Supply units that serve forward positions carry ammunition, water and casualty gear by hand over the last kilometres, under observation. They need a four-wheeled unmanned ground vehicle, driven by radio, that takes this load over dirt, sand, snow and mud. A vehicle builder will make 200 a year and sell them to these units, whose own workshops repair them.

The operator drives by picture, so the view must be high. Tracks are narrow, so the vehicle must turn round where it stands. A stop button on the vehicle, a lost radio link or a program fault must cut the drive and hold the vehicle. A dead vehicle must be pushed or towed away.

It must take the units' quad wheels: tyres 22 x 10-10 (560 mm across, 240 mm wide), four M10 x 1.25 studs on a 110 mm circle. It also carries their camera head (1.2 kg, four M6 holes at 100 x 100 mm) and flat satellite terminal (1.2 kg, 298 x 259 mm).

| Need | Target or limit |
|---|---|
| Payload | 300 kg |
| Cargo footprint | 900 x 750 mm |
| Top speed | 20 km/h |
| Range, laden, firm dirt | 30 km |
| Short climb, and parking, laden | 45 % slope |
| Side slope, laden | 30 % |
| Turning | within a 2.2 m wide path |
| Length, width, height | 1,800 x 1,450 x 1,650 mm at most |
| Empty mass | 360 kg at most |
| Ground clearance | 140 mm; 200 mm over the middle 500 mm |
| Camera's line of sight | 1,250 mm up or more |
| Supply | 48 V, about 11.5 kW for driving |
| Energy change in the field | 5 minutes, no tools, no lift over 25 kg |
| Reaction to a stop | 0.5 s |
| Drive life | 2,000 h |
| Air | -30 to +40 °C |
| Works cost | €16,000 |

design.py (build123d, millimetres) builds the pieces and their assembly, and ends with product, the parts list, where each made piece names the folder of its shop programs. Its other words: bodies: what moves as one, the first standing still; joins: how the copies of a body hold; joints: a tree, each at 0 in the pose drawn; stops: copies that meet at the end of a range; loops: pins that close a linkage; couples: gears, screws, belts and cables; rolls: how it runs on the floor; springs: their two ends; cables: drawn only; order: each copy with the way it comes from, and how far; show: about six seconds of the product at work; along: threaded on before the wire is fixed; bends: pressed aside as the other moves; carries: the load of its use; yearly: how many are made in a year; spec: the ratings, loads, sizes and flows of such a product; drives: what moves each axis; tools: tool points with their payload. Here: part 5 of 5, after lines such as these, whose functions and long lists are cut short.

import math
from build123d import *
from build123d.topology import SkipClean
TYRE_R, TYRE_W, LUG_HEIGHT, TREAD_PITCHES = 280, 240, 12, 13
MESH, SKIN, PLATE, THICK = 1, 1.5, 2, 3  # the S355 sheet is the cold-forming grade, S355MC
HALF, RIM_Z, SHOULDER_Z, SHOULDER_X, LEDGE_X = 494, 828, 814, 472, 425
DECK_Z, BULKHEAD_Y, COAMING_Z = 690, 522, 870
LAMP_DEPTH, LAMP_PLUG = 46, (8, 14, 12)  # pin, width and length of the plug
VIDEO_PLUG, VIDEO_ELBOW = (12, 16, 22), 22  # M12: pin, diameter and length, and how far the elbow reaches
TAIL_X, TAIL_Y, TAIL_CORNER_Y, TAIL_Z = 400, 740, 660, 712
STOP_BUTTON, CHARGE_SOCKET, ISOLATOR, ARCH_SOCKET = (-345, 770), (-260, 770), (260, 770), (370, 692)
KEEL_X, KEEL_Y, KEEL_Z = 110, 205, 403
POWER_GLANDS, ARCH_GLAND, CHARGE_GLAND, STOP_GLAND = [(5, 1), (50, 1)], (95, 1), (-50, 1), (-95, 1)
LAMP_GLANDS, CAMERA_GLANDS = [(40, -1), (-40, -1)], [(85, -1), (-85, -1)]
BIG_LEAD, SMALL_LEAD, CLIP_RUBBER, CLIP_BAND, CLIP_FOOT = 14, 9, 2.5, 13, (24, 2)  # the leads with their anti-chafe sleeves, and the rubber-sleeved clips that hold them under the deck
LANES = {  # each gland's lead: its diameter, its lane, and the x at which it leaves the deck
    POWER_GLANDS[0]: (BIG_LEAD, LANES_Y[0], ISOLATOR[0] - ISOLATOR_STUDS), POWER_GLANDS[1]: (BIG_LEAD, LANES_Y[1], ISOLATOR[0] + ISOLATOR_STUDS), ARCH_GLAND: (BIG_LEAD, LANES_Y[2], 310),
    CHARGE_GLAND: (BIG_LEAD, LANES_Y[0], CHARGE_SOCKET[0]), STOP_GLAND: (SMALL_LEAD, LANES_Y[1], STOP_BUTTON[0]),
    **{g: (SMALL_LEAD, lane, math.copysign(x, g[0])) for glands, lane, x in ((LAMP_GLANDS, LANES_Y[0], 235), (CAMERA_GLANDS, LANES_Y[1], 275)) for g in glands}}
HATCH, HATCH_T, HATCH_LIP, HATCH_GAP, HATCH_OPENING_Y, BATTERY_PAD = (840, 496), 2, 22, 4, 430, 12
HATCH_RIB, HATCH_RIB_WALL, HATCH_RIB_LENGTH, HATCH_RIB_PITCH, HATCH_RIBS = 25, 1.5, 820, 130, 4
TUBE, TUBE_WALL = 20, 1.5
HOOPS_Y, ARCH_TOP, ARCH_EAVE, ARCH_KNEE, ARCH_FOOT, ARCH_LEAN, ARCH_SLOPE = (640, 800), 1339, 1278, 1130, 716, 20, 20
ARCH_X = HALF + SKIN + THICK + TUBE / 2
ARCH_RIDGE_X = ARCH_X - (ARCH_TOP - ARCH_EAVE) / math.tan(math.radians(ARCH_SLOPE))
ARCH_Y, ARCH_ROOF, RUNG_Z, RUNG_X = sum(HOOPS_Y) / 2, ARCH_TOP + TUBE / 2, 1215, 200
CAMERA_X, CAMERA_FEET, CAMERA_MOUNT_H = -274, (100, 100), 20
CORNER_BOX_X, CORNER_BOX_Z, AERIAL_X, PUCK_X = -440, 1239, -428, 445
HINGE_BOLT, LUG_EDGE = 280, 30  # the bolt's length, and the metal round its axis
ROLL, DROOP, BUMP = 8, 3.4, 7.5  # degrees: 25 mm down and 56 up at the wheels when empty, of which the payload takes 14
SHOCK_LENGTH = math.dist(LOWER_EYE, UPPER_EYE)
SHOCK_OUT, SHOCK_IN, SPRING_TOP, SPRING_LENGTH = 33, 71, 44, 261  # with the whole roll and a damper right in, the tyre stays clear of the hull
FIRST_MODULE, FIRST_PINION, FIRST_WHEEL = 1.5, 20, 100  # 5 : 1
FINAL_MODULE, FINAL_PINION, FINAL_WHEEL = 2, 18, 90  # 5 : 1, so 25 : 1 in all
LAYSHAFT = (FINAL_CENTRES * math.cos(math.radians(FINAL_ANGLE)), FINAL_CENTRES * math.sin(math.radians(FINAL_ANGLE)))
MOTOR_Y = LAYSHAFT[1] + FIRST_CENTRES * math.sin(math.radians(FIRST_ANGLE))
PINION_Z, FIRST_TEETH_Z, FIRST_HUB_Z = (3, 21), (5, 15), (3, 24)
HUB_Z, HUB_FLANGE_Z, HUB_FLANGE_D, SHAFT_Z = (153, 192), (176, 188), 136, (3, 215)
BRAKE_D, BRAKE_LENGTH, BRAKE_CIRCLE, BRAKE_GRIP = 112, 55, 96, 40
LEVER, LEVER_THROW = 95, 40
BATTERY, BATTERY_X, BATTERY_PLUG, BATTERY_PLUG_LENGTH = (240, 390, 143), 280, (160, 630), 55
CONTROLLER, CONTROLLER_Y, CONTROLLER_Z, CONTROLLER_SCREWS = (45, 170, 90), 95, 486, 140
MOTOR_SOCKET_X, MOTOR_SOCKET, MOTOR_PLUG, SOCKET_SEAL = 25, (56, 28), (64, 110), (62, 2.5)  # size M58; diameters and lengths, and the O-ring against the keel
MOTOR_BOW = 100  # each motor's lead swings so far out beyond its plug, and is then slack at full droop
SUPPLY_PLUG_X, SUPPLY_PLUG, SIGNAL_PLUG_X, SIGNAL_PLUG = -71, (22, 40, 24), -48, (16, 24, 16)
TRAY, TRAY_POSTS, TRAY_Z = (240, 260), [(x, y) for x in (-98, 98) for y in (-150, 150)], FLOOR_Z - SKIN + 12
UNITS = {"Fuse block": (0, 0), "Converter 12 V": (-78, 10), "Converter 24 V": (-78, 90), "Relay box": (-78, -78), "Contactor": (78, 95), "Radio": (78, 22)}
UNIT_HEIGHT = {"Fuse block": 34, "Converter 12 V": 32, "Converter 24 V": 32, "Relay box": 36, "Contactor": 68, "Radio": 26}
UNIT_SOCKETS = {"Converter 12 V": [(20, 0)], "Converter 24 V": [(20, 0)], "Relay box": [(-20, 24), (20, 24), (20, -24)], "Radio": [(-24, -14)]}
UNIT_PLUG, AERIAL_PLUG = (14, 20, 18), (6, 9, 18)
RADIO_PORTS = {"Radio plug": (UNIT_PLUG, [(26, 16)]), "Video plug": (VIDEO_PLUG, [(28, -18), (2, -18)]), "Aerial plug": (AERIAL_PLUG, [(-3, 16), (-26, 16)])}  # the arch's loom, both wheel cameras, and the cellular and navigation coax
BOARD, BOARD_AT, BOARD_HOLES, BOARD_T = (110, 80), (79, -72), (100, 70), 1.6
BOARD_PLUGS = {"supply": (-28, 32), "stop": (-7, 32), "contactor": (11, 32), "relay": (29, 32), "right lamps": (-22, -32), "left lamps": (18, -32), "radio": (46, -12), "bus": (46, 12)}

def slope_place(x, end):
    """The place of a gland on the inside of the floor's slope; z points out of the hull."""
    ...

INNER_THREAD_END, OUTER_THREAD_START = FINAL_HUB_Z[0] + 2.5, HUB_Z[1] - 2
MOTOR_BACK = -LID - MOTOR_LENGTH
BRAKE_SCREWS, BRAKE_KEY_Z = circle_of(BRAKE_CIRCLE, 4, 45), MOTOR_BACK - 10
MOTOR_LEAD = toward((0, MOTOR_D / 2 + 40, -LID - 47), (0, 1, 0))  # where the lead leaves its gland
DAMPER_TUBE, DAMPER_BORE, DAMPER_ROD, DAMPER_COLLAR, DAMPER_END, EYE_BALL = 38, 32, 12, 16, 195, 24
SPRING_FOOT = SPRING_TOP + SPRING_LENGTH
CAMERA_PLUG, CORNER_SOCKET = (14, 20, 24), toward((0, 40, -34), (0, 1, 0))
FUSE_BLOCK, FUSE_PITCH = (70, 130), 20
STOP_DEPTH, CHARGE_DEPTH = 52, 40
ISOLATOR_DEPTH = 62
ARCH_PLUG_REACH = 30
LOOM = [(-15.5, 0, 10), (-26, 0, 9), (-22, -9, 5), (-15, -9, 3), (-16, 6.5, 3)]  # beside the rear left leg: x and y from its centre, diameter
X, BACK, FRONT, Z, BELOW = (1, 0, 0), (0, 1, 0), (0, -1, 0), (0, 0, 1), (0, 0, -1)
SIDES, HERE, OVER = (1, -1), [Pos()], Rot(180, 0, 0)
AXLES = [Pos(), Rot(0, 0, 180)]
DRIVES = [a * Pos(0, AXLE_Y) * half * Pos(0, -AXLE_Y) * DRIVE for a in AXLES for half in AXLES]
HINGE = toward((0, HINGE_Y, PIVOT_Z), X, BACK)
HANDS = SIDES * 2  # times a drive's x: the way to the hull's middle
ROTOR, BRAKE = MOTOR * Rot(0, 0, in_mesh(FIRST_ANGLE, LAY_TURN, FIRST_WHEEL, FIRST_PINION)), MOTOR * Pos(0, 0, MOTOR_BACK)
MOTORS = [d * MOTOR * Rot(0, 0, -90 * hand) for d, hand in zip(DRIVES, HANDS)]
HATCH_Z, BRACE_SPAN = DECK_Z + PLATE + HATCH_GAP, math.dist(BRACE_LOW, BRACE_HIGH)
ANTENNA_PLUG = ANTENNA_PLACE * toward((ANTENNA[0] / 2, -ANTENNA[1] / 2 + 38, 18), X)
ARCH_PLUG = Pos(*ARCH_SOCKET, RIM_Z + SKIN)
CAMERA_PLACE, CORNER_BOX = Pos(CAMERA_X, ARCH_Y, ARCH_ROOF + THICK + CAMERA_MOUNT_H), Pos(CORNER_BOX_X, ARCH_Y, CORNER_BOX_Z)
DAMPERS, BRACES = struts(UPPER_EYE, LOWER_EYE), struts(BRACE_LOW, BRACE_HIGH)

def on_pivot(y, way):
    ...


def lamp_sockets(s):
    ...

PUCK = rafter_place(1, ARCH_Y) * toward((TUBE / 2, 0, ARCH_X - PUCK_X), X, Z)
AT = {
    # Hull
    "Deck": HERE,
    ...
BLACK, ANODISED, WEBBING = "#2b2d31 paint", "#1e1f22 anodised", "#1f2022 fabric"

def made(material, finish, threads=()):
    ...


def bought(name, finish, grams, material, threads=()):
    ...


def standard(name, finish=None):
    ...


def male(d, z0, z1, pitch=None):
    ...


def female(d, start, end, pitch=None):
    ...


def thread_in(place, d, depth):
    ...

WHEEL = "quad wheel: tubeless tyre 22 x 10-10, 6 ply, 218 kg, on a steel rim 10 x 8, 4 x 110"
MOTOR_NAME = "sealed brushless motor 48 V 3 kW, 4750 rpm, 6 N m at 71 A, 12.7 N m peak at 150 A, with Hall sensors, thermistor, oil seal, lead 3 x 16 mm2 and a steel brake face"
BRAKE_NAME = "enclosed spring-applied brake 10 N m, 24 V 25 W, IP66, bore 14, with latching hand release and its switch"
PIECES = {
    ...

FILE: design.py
    "Lid screw": standard("ISO4762 M6x25", "blackened steel"),
    "Hub housing": made("aluminium 6061-T6", ANODISED),
    "Housing O-ring": bought("O-ring 80 x 2.5, NBR 70", "black rubber", 2, "rubber NBR"),
    "Housing screw": standard("ISO4762 M8x20", "blackened steel"),
    "Hub bearing cup": bought("taper roller bearing 30207, 35 x 72 x 18.25", "ground steel", 106, "bearing steel 100Cr6"),
    "Hub bearing cone": bought("taper roller bearing 30207, 35 x 72 x 18.25", "ground steel", 214, "bearing steel 100Cr6"),
    "Bearing spacer": made("structural steel S355", "steel"),
    "Shaft seal": bought("rotary shaft seal 50 x 72 x 8, type AS, nbr", "black rubber", 37, "rubber NBR"),
    "Wheel shaft": made("alloy steel 42CrMo4", "blackened steel", [male(30, SHAFT_Z[0], INNER_THREAD_END - 2.5, 1.5), male(24, SHAFT_Z[1], OUTER_THREAD_START + 2.5, 1.5)]),
    "Gear key": bought("parallel key DIN 6885 A 10 x 8 x 32", "steel", 19, "steel C45"),
    "Hub key": bought("parallel key DIN 6885 A 10 x 8 x 32", "steel", 19, "steel C45"),
    "Final gear": made("case-hardening steel 16MnCr5", "steel"),
    "Tab washer": bought("tab washer DIN 5406 MB 6", "steel", 8, "steel DC01"),
    "Shaft nut": bought("shaft nut DIN 981 KM 6, M30 x 1.5", "steel", 43, "steel C45", [female(30, (0, 0, 0), (0, 0, 7), 1.5)]),
    "Wheel hub": made("aluminium 7075-T6", ANODISED),
    "Wheel stud": bought("knurled wheel stud M10 x 1.25 x 32", "zinc steel", 28, "bolt steel 23MnB4", [male(10, -11, -32, 1.25)]),
    "Hub nut": bought("self-locking flange nut M24 x 1.5", "blackened steel", 115, "steel C45", [female(24, (0, 0, 0), (0, 0, 19), 1.5)]),
    "Rim": bought(WHEEL, BLACK, 2900, "steel DC01"),
    "Tyre": bought(WHEEL, "#33332f rubber", 6100, "rubber NR"),
    "Wheel nut": bought("flanged wheel nut M10 x 1.25", "blackened steel", 12, "steel C45", [female(10, (0, 0, 0), (0, 0, 11), 1.25)]),
    "Layshaft": made("case-hardening steel 16MnCr5", "steel"),
    "Layshaft key": bought("parallel key DIN 6885 A 6 x 6 x 20", "steel", 5, "steel C45"),
    "First gear": made("case-hardening steel 16MnCr5", "steel"),
    "Lay bearing inner": standard("BEARING 6201"),
    "Lay bearing outer": standard("BEARING 6201"),

    "Motor case": bought(MOTOR_NAME, BLACK, 4000, "aluminium A380", [thread_in(Pos(x, y, MOTOR_BACK) * OVER, 5, 13) for x, y in BRAKE_SCREWS]),
    "Motor rotor": bought(MOTOR_NAME, "steel", 1700, "steel C45", [female(4, (0, 0, PINION_Z[1] - 0.5), (0, 0, PINION_Z[1] - 12.5))]),
    "Motor screw": standard("ISO4762 M6x20", "blackened steel"),
    "Motor key": bought("parallel key DIN 6885 A 5 x 5 x 16", "steel", 3, "steel C45"),
    "Motor pinion": made("case-hardening steel 16MnCr5", "steel"),
    "Pinion washer": bought("shaft end washer 4.3 x 20 x 2", "zinc steel", 5, "mild steel S235"),
    "Pinion screw": standard("ISO4762 M4x12"),
    "Brake key": bought("parallel key DIN 6885 A 5 x 5 x 16", "steel", 3, "steel C45"),
    "Brake disc": bought(BRAKE_NAME, "blackened steel", 150, "steel C45"),
    "Brake body": bought(BRAKE_NAME, BLACK, 1750, "mild steel S235"),
    "Brake lever": bought(BRAKE_NAME, "blackened steel", 80, "mild steel S235"),
    "Brake screw": standard("ISO4762 M5x50", "blackened steel"),
}
for name, entry in PIECES.items():
    if "bought" not in entry:
        entry["folder"] = name.lower().replace(" ", "_")

ON = {  # the pieces on each kind of moving body
    "arm": ["Hinge tube", "Spindle", "Spindle plug", "Arm plate", "Stop plate", "Roll buffer", "Roll buffer nut", "Hinge bush", "Hinge dust seal", "Hinge nipple", "Thrust plate", "Thrust screw"],
    "axle": ["Front web", "Rear web", "Pivot sleeve", "Axle box", "Axle tie", "End plate", "Shock lug", "Roll pad", "Roll gusset", "Pivot bush", "Pivot dust seal", "Pivot nipple", "Bump pad",
        "Pad screw", "Pad nut", "Left guard", "Right guard", "Guard bolt", "Box plate", "Plate rib", "Big washer", "Big bolt", "Small bolt", "Web bolt", "Web nut", "Mount bolt", "Brace",
        "Rod end", "Rod end nut", "Upper brace bolt", "Upper brace nut", "Lower brace bolt", "Lower brace nut", "Lower eye ball", "Eye washer", "Lower eye bolt", "Lower eye nut",
        "Left gear case", "Right gear case", "Breather", "Oil ring", "Oil plug", "Dowel", "Case lid", "Mount dowel", "Lid screw", "Hub housing", "Housing O-ring", "Housing screw",
        "Hub bearing cup", "Shaft seal", "Lay bearing outer", "Motor case", "Motor screw", "Brake body", "Brake screw"],
    "damper": ["Damper body", "Preload ring"],
    "rod": ["Damper rod", "Damper bumper", "Rebound buffer"],
    "wheel": ["Hub bearing cone", "Bearing spacer", "Wheel shaft", "Gear key", "Hub key", "Final gear", "Tab washer", "Shaft nut", "Wheel hub", "Wheel stud", "Hub nut", "Rim", "Tyre", "Wheel nut"],
    "layshaft": ["Layshaft", "Layshaft key", "First gear", "Lay bearing inner"],
    "rotor": ["Motor rotor", "Motor key", "Motor pinion", "Pinion washer", "Pinion screw", "Brake key", "Brake disc"],
    "release": ["Brake lever"],
}
ENDS, CORNERS = ("front", "rear"), ("front left", "front right", "rear right", "rear left")


def copies(*names, part=0, of=1):
    """The copies of these pieces; part k of 2 is an axle's share, of 4 a drive's."""
    return [f"{n}-{k + 1}" for n in names for k in range(len(AT[n])) if k * of // len(AT[n]) == part]


def place_of(copy):
    name, _, number = copy.rpartition("-")
    return AT[name][int(number) - 1]


def xyz(v):
    return [round(c, 4) for c in v]


def point(place, at=(0, 0, 0)):
    return xyz((place * Pos(*at)).position)


def way_of(place, way=Z):
    return xyz((place * Pos(*way)).position - place.position)


def put(what, way=Z, travel=60, frame=None):
    """Steps that put pieces or copies on, each from way in its own coordinates, or in those of frame."""
    steps = {}
    for item in [what] if isinstance(what, str) else what:
        for copy in copies(item) if item in AT else [item]:
            steps.setdefault(tuple(way_of(frame or place_of(copy), way)), []).append(copy)
    return [{"put": group, "from": list(direction), "travel": travel} for direction, group in steps.items()]


def thread(what, path):
    """Steps for pieces or copies that come round corners; path gives the moves from a copy's place outward, for its side and end of the vehicle."""
    items = [c for item in what for c in (copies(item) if item in AT else [item])]
    return [{"put": [c], "path": [list(move) for move in path(place_of(c), *[math.copysign(1, v) for v in point(place_of(c))[:2]])]} for c in items]


def off(place, travel):
    return way_of(place, (0, 0, travel))


def group(name, steps, way, travel, frame=Pos()):
    return [{"group": name, "steps": steps}, {"put": ["@" + name], "from": way_of(frame, way), "travel": travel}]


def pairs(a, b, kind):
    """Joins each copy of a to the copy of b that it belongs to."""
    first, second = copies(a), copies(b)
    return [[c, second[k * len(second) // len(first)], kind] for k, c in enumerate(first)]


CASES = ["Left gear case-1", "Right gear case-1", "Left gear case-2", "Right gear case-2"]
LAMPS, TIES = ["Headlight", "Driving lamp", "Infrared lamp", "Wheel camera"], ["Loom tie", "Cable tie", "Ridge tie", "Rafter tie"]
W = Pos()  # the vehicle's own coordinates

bodies = {"hull": []}  # the springs are listed with the hull, and run between the seats that "springs" names
for k, end in enumerate(ENDS):
    bodies |= {f"{end} {body}": copies(*ON[body], part=k, of=2) for body in ("arm", "axle")}
for k, corner in enumerate(CORNERS):
    bodies |= {f"{corner} {body}": copies(*ON[body], part=k, of=4) for body in ("wheel", "layshaft", "rotor", "release", "damper", "rod")}

# Steel is MIG welded: the battery bay and the swing arms all round, the rest of the thin skin in stitches that are sealed
joins = [["Floor-1", "Deck-1", "weld"], ["Keel-1", "Floor-1", "weld"], ["Belly-1", "Nose-1", "weld"], ["Latch hook-1", "Hood-1", "weld"]]
joins += [[f"{hand} side-1", f"{other}-1", "weld"] for hand in ("Left", "Right") for other in ("Deck", "Floor", "Tail panel", "Tail top")]
joins += [[f"{hand} wing-1", f"{other}-1", "weld"] for hand in ("Left", "Right") for other in (f"{hand} side", "Deck", "Nose", "Nose top")]
joins += [["Nose top-1", "Deck-1", "weld"], *pairs("Nose rib", "Nose top", "weld"), *pairs("Tail rib", "Tail top", "weld"), ["Tail top-1", "Deck-1", "weld"], ["Tail top-1", "Tail panel-1", "weld"], ["End rail-1", "Deck-1", "weld"], ["Cross rail-1", "Deck-1", "weld"]]
for a, b in (("Hatch boss", "Deck"), ("Hatch pin", "Deck"), ("Hatch bearer", "Deck"), ("Big clip", "Deck"), ("Small clip", "Deck"), ("Hatch rib", "Hatch"), ("Keel end", "Keel"), ("Keel end", "Floor"), ("Arm lug", "Keel"), ("Frame tube", "Deck"), ("Frame tube", "Floor"), ("Battery stop", "Floor"), ("Lamp mesh", "Nose"), ("Cheek", "Nose"), ("Nose rib", "Deck"), ("Nose rib", "Nose"), ("Nose rib", "Belly"),
             ("Tail rib", "Deck"), ("Tail rib", "Tail panel"), ("Tow eye", "Deck"), ("Buffer nut", "Buffer plate"), ("Rail post", "Side rail"), ("Upper leg", "Lower leg"), ("Rafter", "Upper leg"), ("Lower leg", "Arch foot"),
             ("Spindle", "Hinge tube"), ("Spindle plug", "Spindle"), ("Stop plate", "Spindle"), ("Arm plate", "Spindle"), ("Arm plate", "Hinge tube"), ("Pivot sleeve", "Front web"), ("Pivot sleeve", "Rear web"),
             ("Axle tie", "Pivot sleeve"), ("Axle tie", "Rear web"), ("Axle box", "Axle tie"), ("Axle box", "Front web"), ("Axle box", "Rear web"), ("End plate", "Axle box"), ("End plate", "Front web"), ("End plate", "Rear web"), ("Shock lug", "Axle box"),
             ("Roll pad", "Rear web"), ("Roll gusset", "Rear web"), ("Roll gusset", "Roll pad"), ("Plate rib", "Box plate"), ("Lower eye nut", "Shock lug"), ("Lower brace nut", "Front web")):
    joins += [j for j in pairs(a, b, "weld") if j[0] not in ("Rail post-5", "Rail post-10")]
for k, hand in enumerate(("Left", "Right")):
    posts = copies("Rail post", part=k, of=2)
    joins += [[c, f"{hand} side-1", "weld"] for c in posts[1:4] + copies("Foot nut", part=k, of=2)] + [[c, f"{hand} wing-1", "weld"] for c in (f"Cheek-{k + 1}", f"Shelf tab-{2 * k + 2}", posts[0])]
    joins += [[f"Shelf tab-{2 * k + 1}", "Nose-1", "weld"], ["Tow eye-1", f"Tail rib-{k + 1}", "weld"]]
    joins += [[f"Side rail-{k + 1}", c, "weld"] for c in copies("End rail", "Cross rail")] + [[f"Rail post-{5 * k + 5}", c, "weld"] for c in ("End rail-2", "Tail top-1")]
    joins += [[c, r, "weld"] for r in copies(("Nose rib", "Tail rib")[k]) for c in copies("Shock bridge", "Buffer plate", part=k, of=2)]
    joins += [[f"Rafter-{2 * k + h + 1}", f"Ridge-{h + 1}", "weld"] for h in (0, 1)] + [[f"Rung-{2 * k + 1}", c, "weld"] for c in copies("Upper leg", part=k, of=2)] + [[f"Rung-{2 * k + 2}", c, "weld"] for c in copies("Ridge")]
    joins += [[c, f"Side rail-{k + 1}", "tie"] for c in copies("Lashing loop", part=k, of=2) + copies("Front cargo strap", "Middle cargo strap", "Rear cargo strap")]
    joins += [["Camera plate-1", f"Ridge-{k + 1}", "weld"], ["Corner plate-1", f"Upper leg-{k + 3}", "weld"], ["Puck plate-1", f"Rafter-{k + 1}", "weld"]]
joins += [[c, "End rail-2", "weld"] for c in copies("Rail tab")] + [[c, "End rail-1", "tie"] for c in copies("Front strap")]
for a, b in (("Hood nut", "Nose top"), ("Latch nut", "Nose"), ("Shelf nut", "Shelf tab"), ("Hatch screw", "Hatch"), ("Pad nut", "Front web"), ("Tray post", "Floor"), ("Board post", "Tray"), ("Hinge bush", "Hinge tube"), ("Pivot bush", "Pivot sleeve"), ("Hub bearing cup", "Hub housing"), ("Shaft seal", "Hub housing"),
             ("Wheel stud", "Wheel hub"), ("Mount dowel", "Case lid"), ("Final gear", "Wheel shaft"), ("First gear", "Layshaft"), ("Lay bearing inner", "Layshaft"), ("Hub bearing cone", "Wheel shaft")):
    joins += pairs(a, b, "press")
# The plugs are pushed in and held by a latch or a bayonet ring, and the straps and cable ties are closed by their buckles and heads
for a, b in (("Battery plug", "Battery"), ("Arch plug", "Arch socket"), ("Antenna plug", "Antenna"), ("Camera plug", "Camera"), ("Corner plug", "Corner box"), ("Stop plug", "Stop contacts"),
             ("Motor plug", "Motor controller"), ("Supply plug", "Motor controller"), ("Signal plug", "Motor controller")):
    joins += pairs(a, b, "press")
joins += [[plug, f"{name}-1", "press"] for plug, name in zip(copies("Unit plug"), [name for name, sockets in UNIT_SOCKETS.items() for _ in sockets])]
joins += [[plug, lamp, "press"] for k in (0, 1) for plug, lamp in zip(copies("Lamp plug", "Video elbow", part=k, of=2), copies(*LAMPS, part=k, of=2))]
joins += [[plug, "Radio-1", "press"] for plug in copies(*RADIO_PORTS)]
joins += [[tie, tube, "tie"] for tie, tube in zip(copies(*TIES), ("Lower leg-2", "Lower leg-2", "Upper leg-2", "Ridge-2", "Upper leg-4", "Ridge-2", "Ridge-2", "Ridge-1", "Rafter-4"))]
joins += [[c, case, "press"] for k, case in enumerate(CASES) for c in copies("Dowel", part=k, of=4)]
joins += pairs("Hatch gasket", "Deck", "glue") + pairs("Battery pad", "Hatch", "glue")

joints, loops, stops, couples, drives, springs, bends = [], [], [], [], [], [], []
# Every travel runs onto rubber: bump onto the middle buffer, roll onto the two at the pivot, droop and one-wheel bumps onto those of the dampers.
# When the rubber is squeezed by 45 %, steel ends the travel: the collars on the dampers' rods, and the stop plates on the roll pads
for k, (end, axle) in enumerate(zip(ENDS, AXLES)):
    joints += [{"name": f"{end} bounce", "type": "hinge", "on": "hull", "moves": f"{end} arm", "at": point(axle * HINGE), "axis": way_of(axle, (-1, 0, 0)), "range": [-DROOP, BUMP], "holds_by": "load"},
               {"name": f"{end} roll", "type": "hinge", "on": f"{end} arm", "moves": f"{end} axle", "at": point(axle * on_pivot(0, BACK)), "axis": way_of(axle, BACK), "range": [-ROLL, ROLL], "holds_by": "load"}]
    stops += [{"joint": f"{end} bounce", "at": at, "between": [f"Damper rod-{2 * k + 1}", f"Damper body-{2 * k + 1}"]} for at in (-DROOP, BUMP)]
    stops += [{"joint": f"{end} roll", "at": -s * ROLL, "between": [f"Roll pad-{n}", f"Stop plate-{k + 1}"]} for n, s in enumerate(SIDES, 2 * k + 1)]
    bends += [[f"Bump buffer-{k + 1}", f"Bump pad-{k + 1}"]]
for n, (corner, drive, damper, hand) in enumerate(zip(CORNERS, DRIVES, DAMPERS, HANDS), 1):
    axle = corner.split()[0] + " axle"
    joints += [{"name": f"{corner} {body}", "type": "hinge", "on": axle, "moves": f"{corner} {body}", "at": point(drive, at), "axis": list(X)} for body, at in (("wheel", (0, 0, 95)), ("layshaft", (*LAYSHAFT, 25)), ("rotor", (0, MOTOR_Y, -70)))]
    joints += [{"name": f"{corner} release", "type": "hinge", "on": axle, "moves": f"{corner} release", "at": point(drive * BRAKE, (0, 0, -BRAKE_LENGTH)), "axis": way_of(drive, (0, 0, -hand)), "range": [0, LEVER_THROW],
                "holds_by": [f"Brake lever-{n}", f"Brake body-{n}"]}]
    couples += [{"follows": f"{corner} layshaft", "drive": f"{corner} wheel", "ratio": -FINAL_WHEEL / FINAL_PINION, "between": [f"Layshaft-{n}", f"Final gear-{n}"]},
                {"follows": f"{corner} rotor", "drive": f"{corner} layshaft", "ratio": -FIRST_WHEEL / FIRST_PINION, "between": [f"Motor pinion-{n}", f"First gear-{n}"]}]
    # 6 N m steady and 12.7 N m peak through 25 : 1 at 94 %; 4,750 rpm is 190 at the wheel and 20 km/h
    drives += [{"joint": f"{corner} wheel", "by": [f"Motor case-{n}", f"Motor rotor-{n}"], "rated": 141, "peak": 298, "speed": 1140, "brake": True}]
    bends += [[f"Roll buffer-{n}", f"Roll pad-{n}"], [f"Damper bumper-{n}", f"Damper body-{n}"], [f"Rebound buffer-{n}", f"Damper body-{n}"]]
    joints += [{"name": f"{corner} eye", "type": "ball", "on": "hull", "moves": f"{corner} damper", "at": point(damper), "axis": way_of(damper), "range": [-5, 5]},
               {"name": f"{corner} stroke", "type": "slide", "on": f"{corner} damper", "moves": f"{corner} rod", "at": point(damper, (0, 0, DAMPER_END)), "axis": way_of(damper), "range": [-SHOCK_IN, SHOCK_OUT]}]
    loops += [{"between": [axle, f"{corner} rod"], "type": "ball", "at": point(damper, (0, 0, SHOCK_LENGTH)), "axis": way_of(damper, BACK)}]
    springs += [{"copy": f"Spring-{n}", "from": [f"{corner} damper", point(damper, (0, 0, SPRING_TOP))], "to": [f"{corner} rod", point(damper, (0, 0, SPRING_FOOT))]}]

# Rails: 48 V, 104 Ah from two packs (150 A fuse and one keyed 175 A plug each, 120 A at most, changed as a pair) to the fuse block's battery bar, and on through
#   the 300 A isolator to the contactor's input. From there a link feeds the bar with the two 10 A fuses, so the converters run before the contactor closes.
#   The contactor's output feeds the bar with the four 80 A fuses. The minus poles meet on the block's fourth bar; the hull carries no current.
#   The charge socket on the tail reaches the battery bar through its own 40 A fuse, so the packs are charged in place with the isolator off.
#   12 V 20 A and 24 V 10 A go to the relay box, where each branch has its fuse: at 12 V the board 10 A, the radio with the wheel cameras 3 A and the arch's
#   cameras 3 A; at 24 V the satellite terminal 3 A and the brakes 7.5 A. On the board the processor (1 A), the stop circuits (1 A) and each side's lamps (3 A)
#   have a fuse of their own, and the processor rides through the dip while one of the others blows.
#   Every lead under the deck lies in a glue-lined, shrunk-on anti-chafe sleeve, and is held by two clips.
# Wheels: each controller (twin 10 mm2 supply, 60 A at most) gives 80 A steady and 150 A peak to its motor and 24 V 1 A to its brake, and reads the Hall
#   sensors, the thermistor and the hand release's switch, all through the motor's own lead (3 x 16 mm2) and its 150 A plug, which is outside the keel.
#   One signal lead runs from the relay box through all four: CAN from the vehicle board, and the switched 24 V.
#   The brake's lead runs inside the motor; leads with several cores are drawn as one cable
# Stop: one contact of the button lies in series with the contactor's coil, the other with the coil of the relay that switches the 24 V. Each coil has its own
#   transistor, which the board opens when the link fails; a separate watchdog resets the processor, and so opens both, when the program fails.
#   The board reads back both transistors and the mirror contacts of contactor and relay, and closes again only on a new command and if all four were open.
#   The brakes and the controllers' gate drivers have no other supply than this 24 V, so the bridges stop and the springs apply the brakes whatever the
#   rolling motors feed back.
# Lamps: three transistors on the board switch white (1.75 A a side) and infrared (0.5 A); each side's loom has the fused 12 V and both returns.
# Wheel cameras: each has its own lead from a current-limited port of the radio, with 12 V and the video pair.
# Arch: one loom from the radio to the socket carries the fused 12 V and 24 V, data and video for the camera head, the radio head and the terminal on 16 poles,
#   and the puck's cellular and navigation signals on two coax, whose tails end in the radio's SMA sockets.
def cable(d, *corners, bend=3.4):
    """A cable along straight runs between corners on the hull, bent round each at so many diameters."""
    corners = [Vector(c) for c in corners]
    ways = [(b - a).normalized() for a, b in zip(corners, corners[1:])]
    stations = [(corners[0], ways[0])]
    for corner, u, v in zip(corners[1:], ways, ways[1:]):
        back = bend * d * math.tan(math.radians(u.get_angle(v) / 2))
        stations += [(corner - u * back, u), (corner + v * back, v)]
    stations.append((corners[-1], ways[-1]))
    return {"d": d, "finish": "black rubber", "through": [["hull", xyz(at), xyz(way)] for at, way in stations]}


def motor_lead(k):
    """It hangs free in a bow from the motor to the plug on the keel's side."""
    outlet, plug = MOTORS[k] * MOTOR_LEAD, AT["Motor plug"][k] * Pos(0, 0, MOTOR_PLUG[1] - 20)
    along, out = Vector(way_of(outlet)), Vector(way_of(plug))
    bow = plug.position + (out - along) * MOTOR_BOW - (0, 0, 12)
    return {"d": 22, "finish": "black rubber", "through": [[f"{ENDS[k // 2]} axle", point(outlet), xyz(along)], ["hull", xyz(bow), xyz(along)], ["hull", point(plug), xyz(-out)]]}


def over(d, start, height, end, *between):
    """A wire that rises from one terminal and comes down on another."""
    return cable(d, start, (*start[:2], height), *[(*p, height) for p in between], (*end[:2], height), end)


def gland(place, inside, outside):
    """The two corners on a gland's axis."""
    return [point(slope_place(*place), (0, 0, z)) for z in (-inside, outside)]


def on_unit(name, x, y):
    return point(AT[name][0], (x, y, UNIT_HEIGHT[name]))


def on_plug(name, k, x=0, y=0):
    """A wire's place in the back of a unit's plug."""
    u, v = UNIT_SOCKETS[name][k]
    return point(AT[name][0], (u + x, v + y, UNIT_HEIGHT[name] + UNIT_PLUG[2]))


def on_board(plug, along=0):
    x, y = BOARD_PLUGS[plug]
    return point(AT["Vehicle board"][0], (x + along, y, BOARD_T))


def on_radio(name, k=0, x=0, y=0):
    """A wire's place in the back of one of the radio's own plugs."""
    return point(AT[name][k], (x, y, RADIO_PORTS[name][0][2]))


def under_deck(place, until, sway=0):
    """Through a gland, up into its lane so much further out, through both clips, and on to y = until."""
    (d, lane, x), end = LANES[place], place[1]
    z = DECK_Z - CLIP_RUBBER - d / 2
    return [*gland(place, *((42, 84) if d == BIG_LEAD else (36, 56))), (place[0] + sway, end * lane, z), (x, end * lane, z), (x, end * until, z)]


STUDS_Y, TIGHT = TAIL_Y - ISOLATOR_DEPTH + 10, 3.05
SUPPLY_TOP = (KEEL_X - CONTROLLER[0] - SUPPLY_PLUG[2] / 2, CONTROLLER_Y - SUPPLY_PLUG_X, CONTROLLER_Z + SUPPLY_PLUG[1] / 2)
SIGNAL_X, SIGNAL_Y = KEEL_X - CONTROLLER[0] - SIGNAL_PLUG[2] / 2, CONTROLLER_Y - SIGNAL_PLUG_X
SIGNAL_TOP, SIGNAL_FOOT = CONTROLLER_Z + SIGNAL_PLUG[1] / 2, CONTROLLER_Z - SIGNAL_PLUG[1] / 2
cables = [motor_lead(k) for k in range(4)]
for s, plug in zip(SIDES, AT["Battery plug"]):
    for pole in SIDES:
        (x, y, z), bar = point(plug, (-BATTERY_PLUG_LENGTH, -12 * pole, 0)), on_unit("Fuse block", 8 * s * pole, 50 * s)
        cables += [cable(10, (x, y, z), (bar[0], y, z), (*bar[:2], z), bar)]
        x, y, z = pole * SUPPLY_TOP[0], s * SUPPLY_TOP[1], TRAY_Z + 20
        cables += [cable(11, (x, y, SUPPLY_TOP[2]), (x, y, z), (22 * pole, s * 124, z), (22 * pole, s * FUSE_BLOCK[1] / 2, z))]
    cables += [over(6, (-SIGNAL_X, s * SIGNAL_Y, SIGNAL_FOOT), 450, (SIGNAL_X, s * SIGNAL_Y, SIGNAL_FOOT))]
cables += [over(6, on_plug("Relay box", 2, -3, 2), 633, (-SIGNAL_X, -SIGNAL_Y, SIGNAL_TOP)), over(6, (SIGNAL_X, -SIGNAL_Y, SIGNAL_TOP), 525, (SIGNAL_X, SIGNAL_Y, SIGNAL_TOP))]
for start, high, way_out in zip((on_unit("Fuse block", 20, 10), on_unit("Contactor", -13, 0)), (660, 671), POWER_GLANDS):
    x = LANES[way_out][2]
    cables += [cable(BIG_LEAD, start, (*start[:2], high), (way_out[0], 200, high), *under_deck(way_out, 590), (x, STUDS_Y, 705), (x, STUDS_Y, ISOLATOR[1] - 11), bend=TIGHT)]
cables += [over(12, on_unit("Contactor", 13, 0), 672, on_unit("Fuse block", 20, -10), (78, 22)), cable(6, (65, 88, 619), (65, 55, 619), (24, 30, 619), on_unit("Fuse block", 24, 30)),
           over(5, on_unit("Fuse block", -18, 10), 626, on_plug("Converter 12 V", 0, 4)), over(5, on_unit("Fuse block", -24, 50), 626, on_plug("Converter 24 V", 0, 4)),
           over(5, on_plug("Converter 12 V", 0, -4), 630, on_plug("Relay box", 0, 4)), over(5, on_plug("Converter 24 V", 0, -4), 638, on_plug("Relay box", 0, -4)),
           over(5, on_plug("Relay box", 1, 0, -5), 645, on_board("supply")), over(4, on_plug("Relay box", 2, 4, 2), 653, on_board("relay")),
           over(4, on_plug("Relay box", 1, 0, 5), 640, on_board("bus")), over(5, on_plug("Relay box", 1, -5), 652, on_plug("Radio", 0, -4), (-40, -8)), over(4, on_board("radio"), 618, on_plug("Radio", 0, 1, -4)),
           cable(4, on_board("contactor"), (*on_board("contactor")[:2], 600), (37, -20, 600), (37, 95, 600), (52, 95, 600)),
           cable(BIG_LEAD, on_unit("Fuse block", -10, 30), (-10, 30, 655), (CHARGE_GLAND[0], 200, 660), *under_deck(CHARGE_GLAND, 570), (CHARGE_SOCKET[0], 650, CHARGE_SOCKET[1]),
                 point(AT["Charge socket"][0], (0, 0, -CHARGE_DEPTH)), bend=TIGHT),
           cable(SMALL_LEAD, on_board("stop"), (*on_board("stop")[:2], 672), (STOP_GLAND[0], 20, 672), (STOP_GLAND[0], 200, 665), *under_deck(STOP_GLAND, 550), (STOP_BUTTON[0], 630, STOP_BUTTON[1]),
                 point(AT["Stop plug"][0], (0, 0, UNIT_PLUG[2])), bend=TIGHT),
           cable(BIG_LEAD, on_radio("Radio plug"), (*on_radio("Radio plug")[:2], 652), (110, 120, 652), (ARCH_GLAND[0], 215, 655), *under_deck(ARCH_GLAND, 560, 62), (ARCH_SOCKET[0], ARCH_SOCKET[1], 735),
                 (*ARCH_SOCKET, RIM_Z + SKIN - 16), bend=TIGHT)]
cables += [over(3, on_radio("Aerial plug", k), 622 + 6 * k, on_radio("Radio plug", 0, -7.5, 4 - 8 * k), *[(70, 24)] * k) for k in (0, 1)]
for k, (s, plug) in enumerate(zip(SIDES, ("left lamps", "right lamps"))):
    head, driving, infrared = [Vector(point(p, (0, 0, LAMP_PLUG[2] / 2))) for p in lamp_sockets(s)]
    (x, y, _), side, way_out, high = on_board(plug), Vector(s * LAMP_PLUG[1] / 2, 0, 0), LAMP_GLANDS[k], (625, 610)[k]
    cables += [cable(SMALL_LEAD, on_board(plug), (x, y, high), *[(90, -100, high)] * (1 - k), (way_out[0], -185, high), (way_out[0], -235, 655), *under_deck(way_out, 560), (LANES[way_out][2], head.Y, head.Z), head - side, bend=TIGHT)]
    cables += [cable(4, a + side, a + side * 2.6, b - side * 2.6, b - side) for a, b in ((head, driving), (driving, infrared))]
    start, elbow, way_out, high = on_radio("Video plug", k), point(AT["Video elbow"][k], (VIDEO_ELBOW, 0, VIDEO_PLUG[2] / 2)), CAMERA_GLANDS[k], (650, 660)[k]
    cables += [cable(SMALL_LEAD, start, (*start[:2], high), *[(80, -130, high), (-50, -170, high)] * k, (way_out[0], -215, high), *under_deck(way_out, -elbow[1]), elbow, bend=TIGHT)]


def up_the_arch(dx, dy, _):
    """From the plug up the rear left leg and round the eave, beside the tubes."""
    x, y, z = point(ARCH_PLUG, (ARCH_PLUG_REACH, 3 + dy, 18.5 if dx > -20 else 29.5))
    leg, back = ARCH_X + dx, HOOPS_Y[1] + dy
    return [(x, y, z), (leg, back - (ARCH_KNEE - z) * math.tan(math.radians(ARCH_LEAN)), z), (leg, back, ARCH_KNEE), (leg, back, ARCH_EAVE + 0.8 * dx), (ARCH_RIDGE_X + 0.2 * dx, back, ARCH_TOP + 1.1 * dx)]


antenna, corner, back = Vector(point(ANTENNA_PLUG, (0, 0, 34))), Vector(point(AT["Corner plug"][0], (0, 0, CAMERA_PLUG[2]))) + (6.5, 0, 0), HOOPS_Y[1] + TUBE / 2 + 5
cables += [cable(10, *up_the_arch(*LOOM[0]), (150, HOOPS_Y[1], ARCH_TOP - 21), (-150, HOOPS_Y[1], ARCH_TOP - 21), (CAMERA_X, ARCH_Y, ARCH_TOP - 27), point(CAMERA_PLACE, (0, 0, -CAMERA_PLUG[2]))),
           cable(9, *up_the_arch(*LOOM[1]), (270, back, ARCH_TOP - 24), (200, back, ARCH_TOP), (-ARCH_RIDGE_X, back, ARCH_TOP), (-ARCH_X, back, ARCH_EAVE), (-ARCH_X, back, 1205), (CORNER_BOX_X, back, 1205), point(AT["Corner plug"][0], (0, 0, CAMERA_PLUG[2]))),
           cable(5, *up_the_arch(*LOOM[2]), (170, 740, 1322), (165, 630, 1290), (235, antenna.Y, 1272), (305, antenna.Y, 1335), antenna + (105, 0, 8), antenna, bend=5),
           cable(3, *up_the_arch(*LOOM[4]), (255, back - 8, ARCH_TOP - 13), (170, back - 5, ARCH_TOP - 30), (60, back - 5, ARCH_TOP - 46), (-100, back - 5, ARCH_TOP - 46), (-195, back - 5, ARCH_TOP - 15), (-283, back - 5, ARCH_TOP - 82),
                 (-350, back - 5, ARCH_TOP - 28), (corner.X, back, 1255), (corner.X, back, corner.Z), corner, bend=5),
           cable(3, *up_the_arch(*LOOM[3])[:3], (ARCH_X - 15, HOOPS_Y[1] - 9, 1175), (ARCH_X - 20, 760, 1250), point(PUCK, (0, 0, -42)), point(PUCK, (0, 0, THICK - 14)))]

LEFT, RIGHT = X, (-1, 0, 0)


def drive_steps(k):
    """One wheel drive, built on the bench; the final gear goes on warm. The layshaft gets its gear and bearings under the press, and then slides in past the final gear.
    The motor, with its pinion and brake, comes after the lid, from outside, and the wheel hub last."""
    frame, of = DRIVES[k], lambda *names: copies(*names, part=k, of=4)
    out = lambda what, travel=60: put(what, Z, travel, frame)
    inward = lambda what, travel=60: put(what, BELOW, travel, frame)
    (inner_cup, outer_cup), (inner_cone, outer_cone), lay_rings = of("Hub bearing cup"), of("Hub bearing cone"), list(zip(of("Lay bearing inner"), of("Lay bearing outer")))
    cartridge = [{"put": of("Hub housing")}, *inward(of("Housing O-ring"), 15), *out([outer_cup, outer_cone]), *out(of("Shaft seal"), 20), *out(of("Wheel shaft"), 170), *inward(of("Bearing spacer"), 130), *inward([inner_cup, inner_cone], 80)]
    layshaft = [{"put": of("Layshaft")}, *put(of("Layshaft key"), Z, 15), *inward(of("First gear")), *inward(lay_rings[0], 20), *out(lay_rings[1], 20)]
    motor = [{"put": of("Motor case", "Motor rotor")}, *put(of("Motor key", "Brake key"), Z, 15), *out(of("Motor pinion"), 25), *out(of("Pinion washer"), 10), *out(of("Pinion screw"), 20),
             *inward(of("Brake body", "Brake disc", "Brake lever")), *put(of("Brake screw"), Z, 70)]
    return [{"put": [CASES[k]]}, *put(of("Breather", "Oil ring"), Z, 15), *put(of("Oil plug"), Z, 20), *inward(of("Dowel"), 15), *group(f"hub {k + 1}", cartridge, Z, 80, frame), *put(of("Housing screw"), Z, 100),
            {"put": of("Gear key"), "path": [way_of(frame, (8, 0, 0)), way_of(frame, (0, 0, -60))]}, *inward(of("Final gear"), 70), *inward(of("Tab washer"), 25),
            *inward(of("Shaft nut"), 25), *group(f"layshaft {k + 1}", layshaft, BELOW, 80, frame), *group(f"lid {k + 1}", [{"put": of("Case lid")}, *inward(of("Mount dowel"), 20)], BELOW, 60, frame), *put(of("Lid screw"), Z, 30),
            *group(f"motor {k + 1}", motor, BELOW, 60, frame), *put(of("Motor screw"), Z, 200), *put(of("Hub key"), Z, 15), *group(f"flange {k + 1}", [{"put": of("Wheel hub")}, *put(of("Wheel stud"), Z, 40)], Z, 80, frame), *out(of("Hub nut"), 30)]


def mount_path(place, side, end):
    """The drive's lower bolts come from below and through the holes in the axle box, and the upper ones from above."""
    return [off(place, 190), (0, 0, -60)] if place.position.Z < TYRE_R else [off(place, 45), (0, 0, 120)]


def axle_steps(k):
    """One axle with its drives and swing arm."""
    frame, of = AXLES[k], lambda *names: copies(*names, part=k, of=2)
    come = lambda what, way, travel=60: put(what, way, travel, frame)
    arm = [{"put": of("Spindle")}, *come(of("Spindle plug"), FRONT, 30), *come(of("Stop plate"), FRONT, 400), *come(of("Hinge tube"), BACK), *come(of("Arm plate")[:1], Z), *come(of("Arm plate")[1:], BELOW),
           *put(of("Hinge bush"), Z, 40), *put(of("Hinge nipple"), Z, 20), *come(of("Hinge sleeve"), LEFT, 240), *put(of("Hinge dust seal"), Z, 10), *put(of("Roll buffer"), Z, 60), *put(of("Roll buffer nut"), Z, 30)]
    steps = [{"put": of("Front web")}, *put(of("Pad nut"), Z, 50), *come(of("Lower brace nut"), BELOW), *come(of("Pivot sleeve"), BACK, 20), *come(of("Axle box"), BACK, 80), *put(of("End plate"), Z, 30), *come(of("Rear web"), BACK, 20),
             *come(of("Axle tie"), BELOW, 70), *come(of("Shock lug"), Z, 90), *put(of("Lower eye nut"), Z, 20), *come(of("Roll pad"), BACK, 20), *come(of("Roll gusset"), BACK, 20),
             *put(of("Pivot bush"), Z, 40), *put(of("Pivot dust seal"), Z, 10), *put(of("Pivot nipple"), Z, 50), *come(of("Bump pad"), Z), *come(of("Pad screw"), Z, 30)]
    for n in (2 * k, 2 * k + 1):
        part = lambda *names: copies(*names, part=n, of=4)
        brace = [{"put": part("Brace")}, *put(part("Rod end nut"), Z, 15), *put(part("Rod end"), BELOW, 30)]
        steps += [*group(f"drive {n + 1}", drive_steps(n), Z, 220, DRIVES[n]), *thread(part("Mount bolt"), mount_path),
                  *come([f"{('Left', 'Right')[n % 2]} guard-{k + 1}"], FRONT, 80), *put(part("Guard bolt"), Z, 20),
                  *group(f"box plate {n + 1}", [{"put": part("Box plate")}, *come(part("Plate rib"), FRONT, 20)], FRONT, 60, frame), *put(part("Big washer"), Z, 10), *put(part("Big bolt", "Small bolt", "Web bolt"), Z, 30),
                  *put(part("Web nut"), Z, 15), *group(f"brace {n + 1}", brace, Z, 240), *put(part("Upper brace bolt"), Z, 50), *put(part("Lower brace bolt"), Z, 280), *put(part("Upper brace nut"), Z, 19)]
    return [*steps, *group(f"arm {k + 1}", arm, BACK, 330, frame), *come(of("Thrust plate"), FRONT), *put(of("Thrust screw"), Z, 25)]


def with_nuts(name, nut, way):
    """Steps for plates that each get their nut on the bench."""
    return [step for plate, n in zip(copies(name), copies(nut)) for step in group(plate.lower(), [{"put": [plate]}, *put(n, Z, 30)], way, 60, place_of(plate))]


def lamp_steps(k):
    """One side's lamps, put on their shelf on the bench."""
    of = lambda *names: copies(*names, part=k, of=2)
    steps = [step for lamp, nut, plug in zip(of(*LAMPS), of("Lamp nut"), of("Lamp plug", "Video elbow")) for step in [*put(lamp, BELOW), *put(nut, Z, 20), *put(plug, Z, 15)]]
    return group(f"lamps {k + 1}", [{"put": of("Lamp shelf")}, *steps], BELOW, 200)


floor_steps = [{"put": ["Floor-1"]}, *put("Battery stop", Z, 40, W), *put("Keel", BELOW), *put("Keel end", Z, 20), *put("Arm lug", Z, 20), *put("Tray post", BELOW, 15)]
nose_steps = [{"put": ["Nose-1"]}, *put("Latch nut", Z, 10), *put("Lamp mesh", BACK, 200, W)]
tray_steps = [{"put": ["Tray-1"]}, *put("Board post", BELOW, 15), *put(list(UNITS), Z), *put("Unit screw", Z, 15), *put("Vehicle board", Z), *put("Board screw", Z, 20), *put("Unit plug", Z, 20)]
arch_steps = [{"put": ["Ridge-1"]}, *put(["Rung-2", "Rung-4"], BACK, 30, W), *put(["Ridge-2"], BACK, 30, W), *put("Rafter", BELOW, 30), *put("Upper leg", BELOW, 30), *put(["Rung-1", "Rung-3"], BELOW, 110, W), *put("Lower leg", BELOW, 30),
              *put(["Arch foot-1"], RIGHT, 30, W), *put(["Arch foot-2"], LEFT, 30, W), *put(["Camera plate", "Puck plate"], Z), *put("Corner plate", LEFT),
              *put("Antenna tray", Z), *put("Antenna", Z), *put("Antenna screw", Z, 35), *put("Antenna plug", Z, 20), *group("camera", [{"put": ["Camera-1"]}, *put("Camera mount", BELOW, 22)], Z, 40), *put("Camera nut", Z, 20), *put("Camera plug", Z, 50),
              *put("Corner box", BELOW), *put("Corner plug", Z, 14), *put("Corner screw", Z, 15), *put("Aerial", Z, 130), *put("Cellular aerial", Z, 30), *put("Puck nut", Z, 20)]

# The hull is welded and coated first
order = [{"put": ["Deck-1"]}, *put("Hatch boss", Z, 25), *put("Hatch pin", BELOW, 25), *put("Hatch bearer", Z, 20), *put("Frame tube", BELOW, 40, W), *group("floor", floor_steps, BELOW, 200),
         *put("Left side", LEFT, 120), *put("Left wing", LEFT, 120), *put("Right side", RIGHT, 120), *put("Right wing", RIGHT, 120),
         *put("Foot nut", Z, 20), *put("Nose rib", FRONT, 30, W), *put("Tail rib", BACK, 30, W), *put("Tow eye", BACK, 240),
         *put("Shock bridge", Z, 110, W), *with_nuts("Buffer plate", "Buffer nut", BELOW), *group("nose", nose_steps, FRONT, 260), *put("Belly", FRONT, 120), *with_nuts("Shelf tab", "Shelf nut", RIGHT),
         *put("Cheek", FRONT, 200, W), *group("nose top", [{"put": ["Nose top-1"]}, *put("Hood nut", Z, 10)], Z, 60), *put("Tail panel", BACK, 100), *put("Tail top", Z), *put("Rail post", Z), *put("Side rail", Z, 40, W),
         *put(["End rail", "Cross rail"], Z, 40, W), *put("Rail tab", BACK, 20, W), *put(["Big clip", "Small clip"], BELOW, 20)]

# Then the electrics. Each loom is threaded, plugs and all, through its seal, the floor and its nut, and the split gland then closes round it
order += [*lamp_steps(0), *lamp_steps(1), *put("Shelf screw", Z, 130), *put("Bump buffer", Z, 40), *put(["Big gland seal", "Small gland seal", "Vent seal"], Z, 20), *put(["Big gland", "Small gland", "Hull vent"], Z, 20),
          *thread(["Big gland nut", "Small gland nut", "Vent nut"], lambda p, s, end: [off(p, 10), (0, -end * 150, 0), (0, 0, 360)]), *put(["Stop button", "Charge socket", "Arch socket"], Z, 50),
          *thread(["Isolator"], lambda p, s, end: [off(p, -24), (0, 0, -320)]), *put(["Switch nut", "Charge nut"], Z, 50), *put("Isolator key", Z, 30), *put("Stop contacts", BELOW, 30), *put(["Stop plug", "Socket nut"], Z, 20)]
for c, ring in zip(copies("Motor controller"), copies("Socket O-ring")):
    order += [{"group": c.lower(), "steps": [{"put": [c]}, *put(ring, BELOW, 35)]}, {"put": ["@" + c.lower()], "path": [off(place_of(c), 55), [0, 0, 480]]}]
order += [*put("Controller seal", Z, 10), *put("Controller screw", Z, 20), *put(["Supply plug", "Signal plug"], Z, 15), *group("tray", tray_steps, Z, 360), *put("Tray screw", Z, 160),
          *put(list(RADIO_PORTS), Z, 20)]
# The coil-overs hang from the hull, and the axles are lifted into them
for k, damper in enumerate(DAMPERS):
    part = lambda *names: copies(*names, part=k, of=4)
    order += group(f"coil-over {k + 1}", [{"put": part("Damper body", "Damper rod", "Damper bumper", "Rebound buffer", "Upper eye ball", "Lower eye ball")}, *put(part("Spring"), BELOW, 330), *put(part("Preload ring"), BELOW, 80)], Z, 330, damper)
order += [*put("Upper eye bolt", Z, 55), *put("Upper eye nut", Z, 18)]
for k, end in enumerate(ENDS):
    order += group(f"{end} axle", axle_steps(k), BELOW, 420)
order += [*put("Hinge spigot", Z, 25), *put("Hinge bolt", Z, HINGE_BOLT + 10), *put("Hinge nut", Z, 45), *put("Eye washer", Z, 10), *put("Lower eye bolt", Z, 55), *put("Motor plug", Z, 40)]
order += [step for k, drive in enumerate(DRIVES) for step in put(copies("Rim", "Tyre", part=k, of=4), Z, 160, drive)] + put("Wheel nut", Z, 160)
order += [*group("hood", [{"put": ["Hood-1"]}, *put("Latch hook", FRONT, 20)], Z, 60), *put("Hood screw", Z, 15), {"put": ["Latch-1"], "path": [[0, 0, 3.5], [0, -40, 0]]}, *put("Latch screw", Z, 30)]
order += [*group("arch", arch_steps, Z, 220), *put("Foot bolt", Z, 25), *thread(["Arch plug"], lambda p, s, end: [off(p, 16), (0, -60, 0), (0, 0, 120)]), *put("Battery", Z, 360), *thread(["Battery plug"], lambda p, s, end: [(-s * 64, 0, 0), (0, 0, 300)])]
order += [*put("Hatch gasket", Z, 220), *group("hatch", [{"put": ["Hatch-1"]}, *put("Hatch rib", Z, 30, W), *put("Battery pad", BELOW, 20), *put("Hatch screw", Z, 25)], Z, 220)]
order += [{"put": [c], "in_place": "tied"} for c in copies(*TIES, "Front strap", "Lashing loop", "Front cargo strap", "Middle cargo strap", "Rear cargo strap")] + put("Buckle", X, 30)

product = {
    "name": "Unmanned ground vehicle",
    "yearly": 200,
    "pieces": PIECES, "bodies": bodies, "joins": joins, "joints": joints, "loops": loops, "stops": stops, "bends": bends, "couples": couples, "drives": drives, "springs": springs, "cables": cables, "order": order,
    "rolls": {"along": list(FRONT), "wheels": [[f"{corner} wheel", f"Tyre-{n}"] for n, corner in enumerate(CORNERS, 1)]},
    "tools": [{"on": "Hatch-1", "at": [0, 0, HATCH_Z + HATCH_T + HATCH_RIB], "payload_kg": 300}],
    "carries": [{"on": copies("Hatch rib"), "newtons": 2943}],
    "show": [{"move": {"roll": 900}, "seconds": 1.5},
             {"move": {"roll": 1200, "front bounce": 6}, "seconds": 0.6}, {"move": {"roll": 1500, "front bounce": 0, "rear bounce": 6}, "seconds": 0.6},
             {"move": {"roll": 1800, "rear bounce": 0, "front bounce": 4.4, "front roll": 3.5}, "seconds": 0.6}, {"move": {"roll": 2100, "front bounce": 0, "front roll": 0, "rear bounce": 4.4, "rear roll": 3.5}, "seconds": 0.6},
             {"move": {"roll": 2400, "rear bounce": 0, "rear roll": 0}, "seconds": 0.6}, {"move": {"roll": 0}, "seconds": 2}],
    "spec": {"grams": 280000, "size": [1290, 1600, 1480], "volts": 48, "watts": 11500, "mates": [["Wheel hub-1", "PCD 110"]]},
}
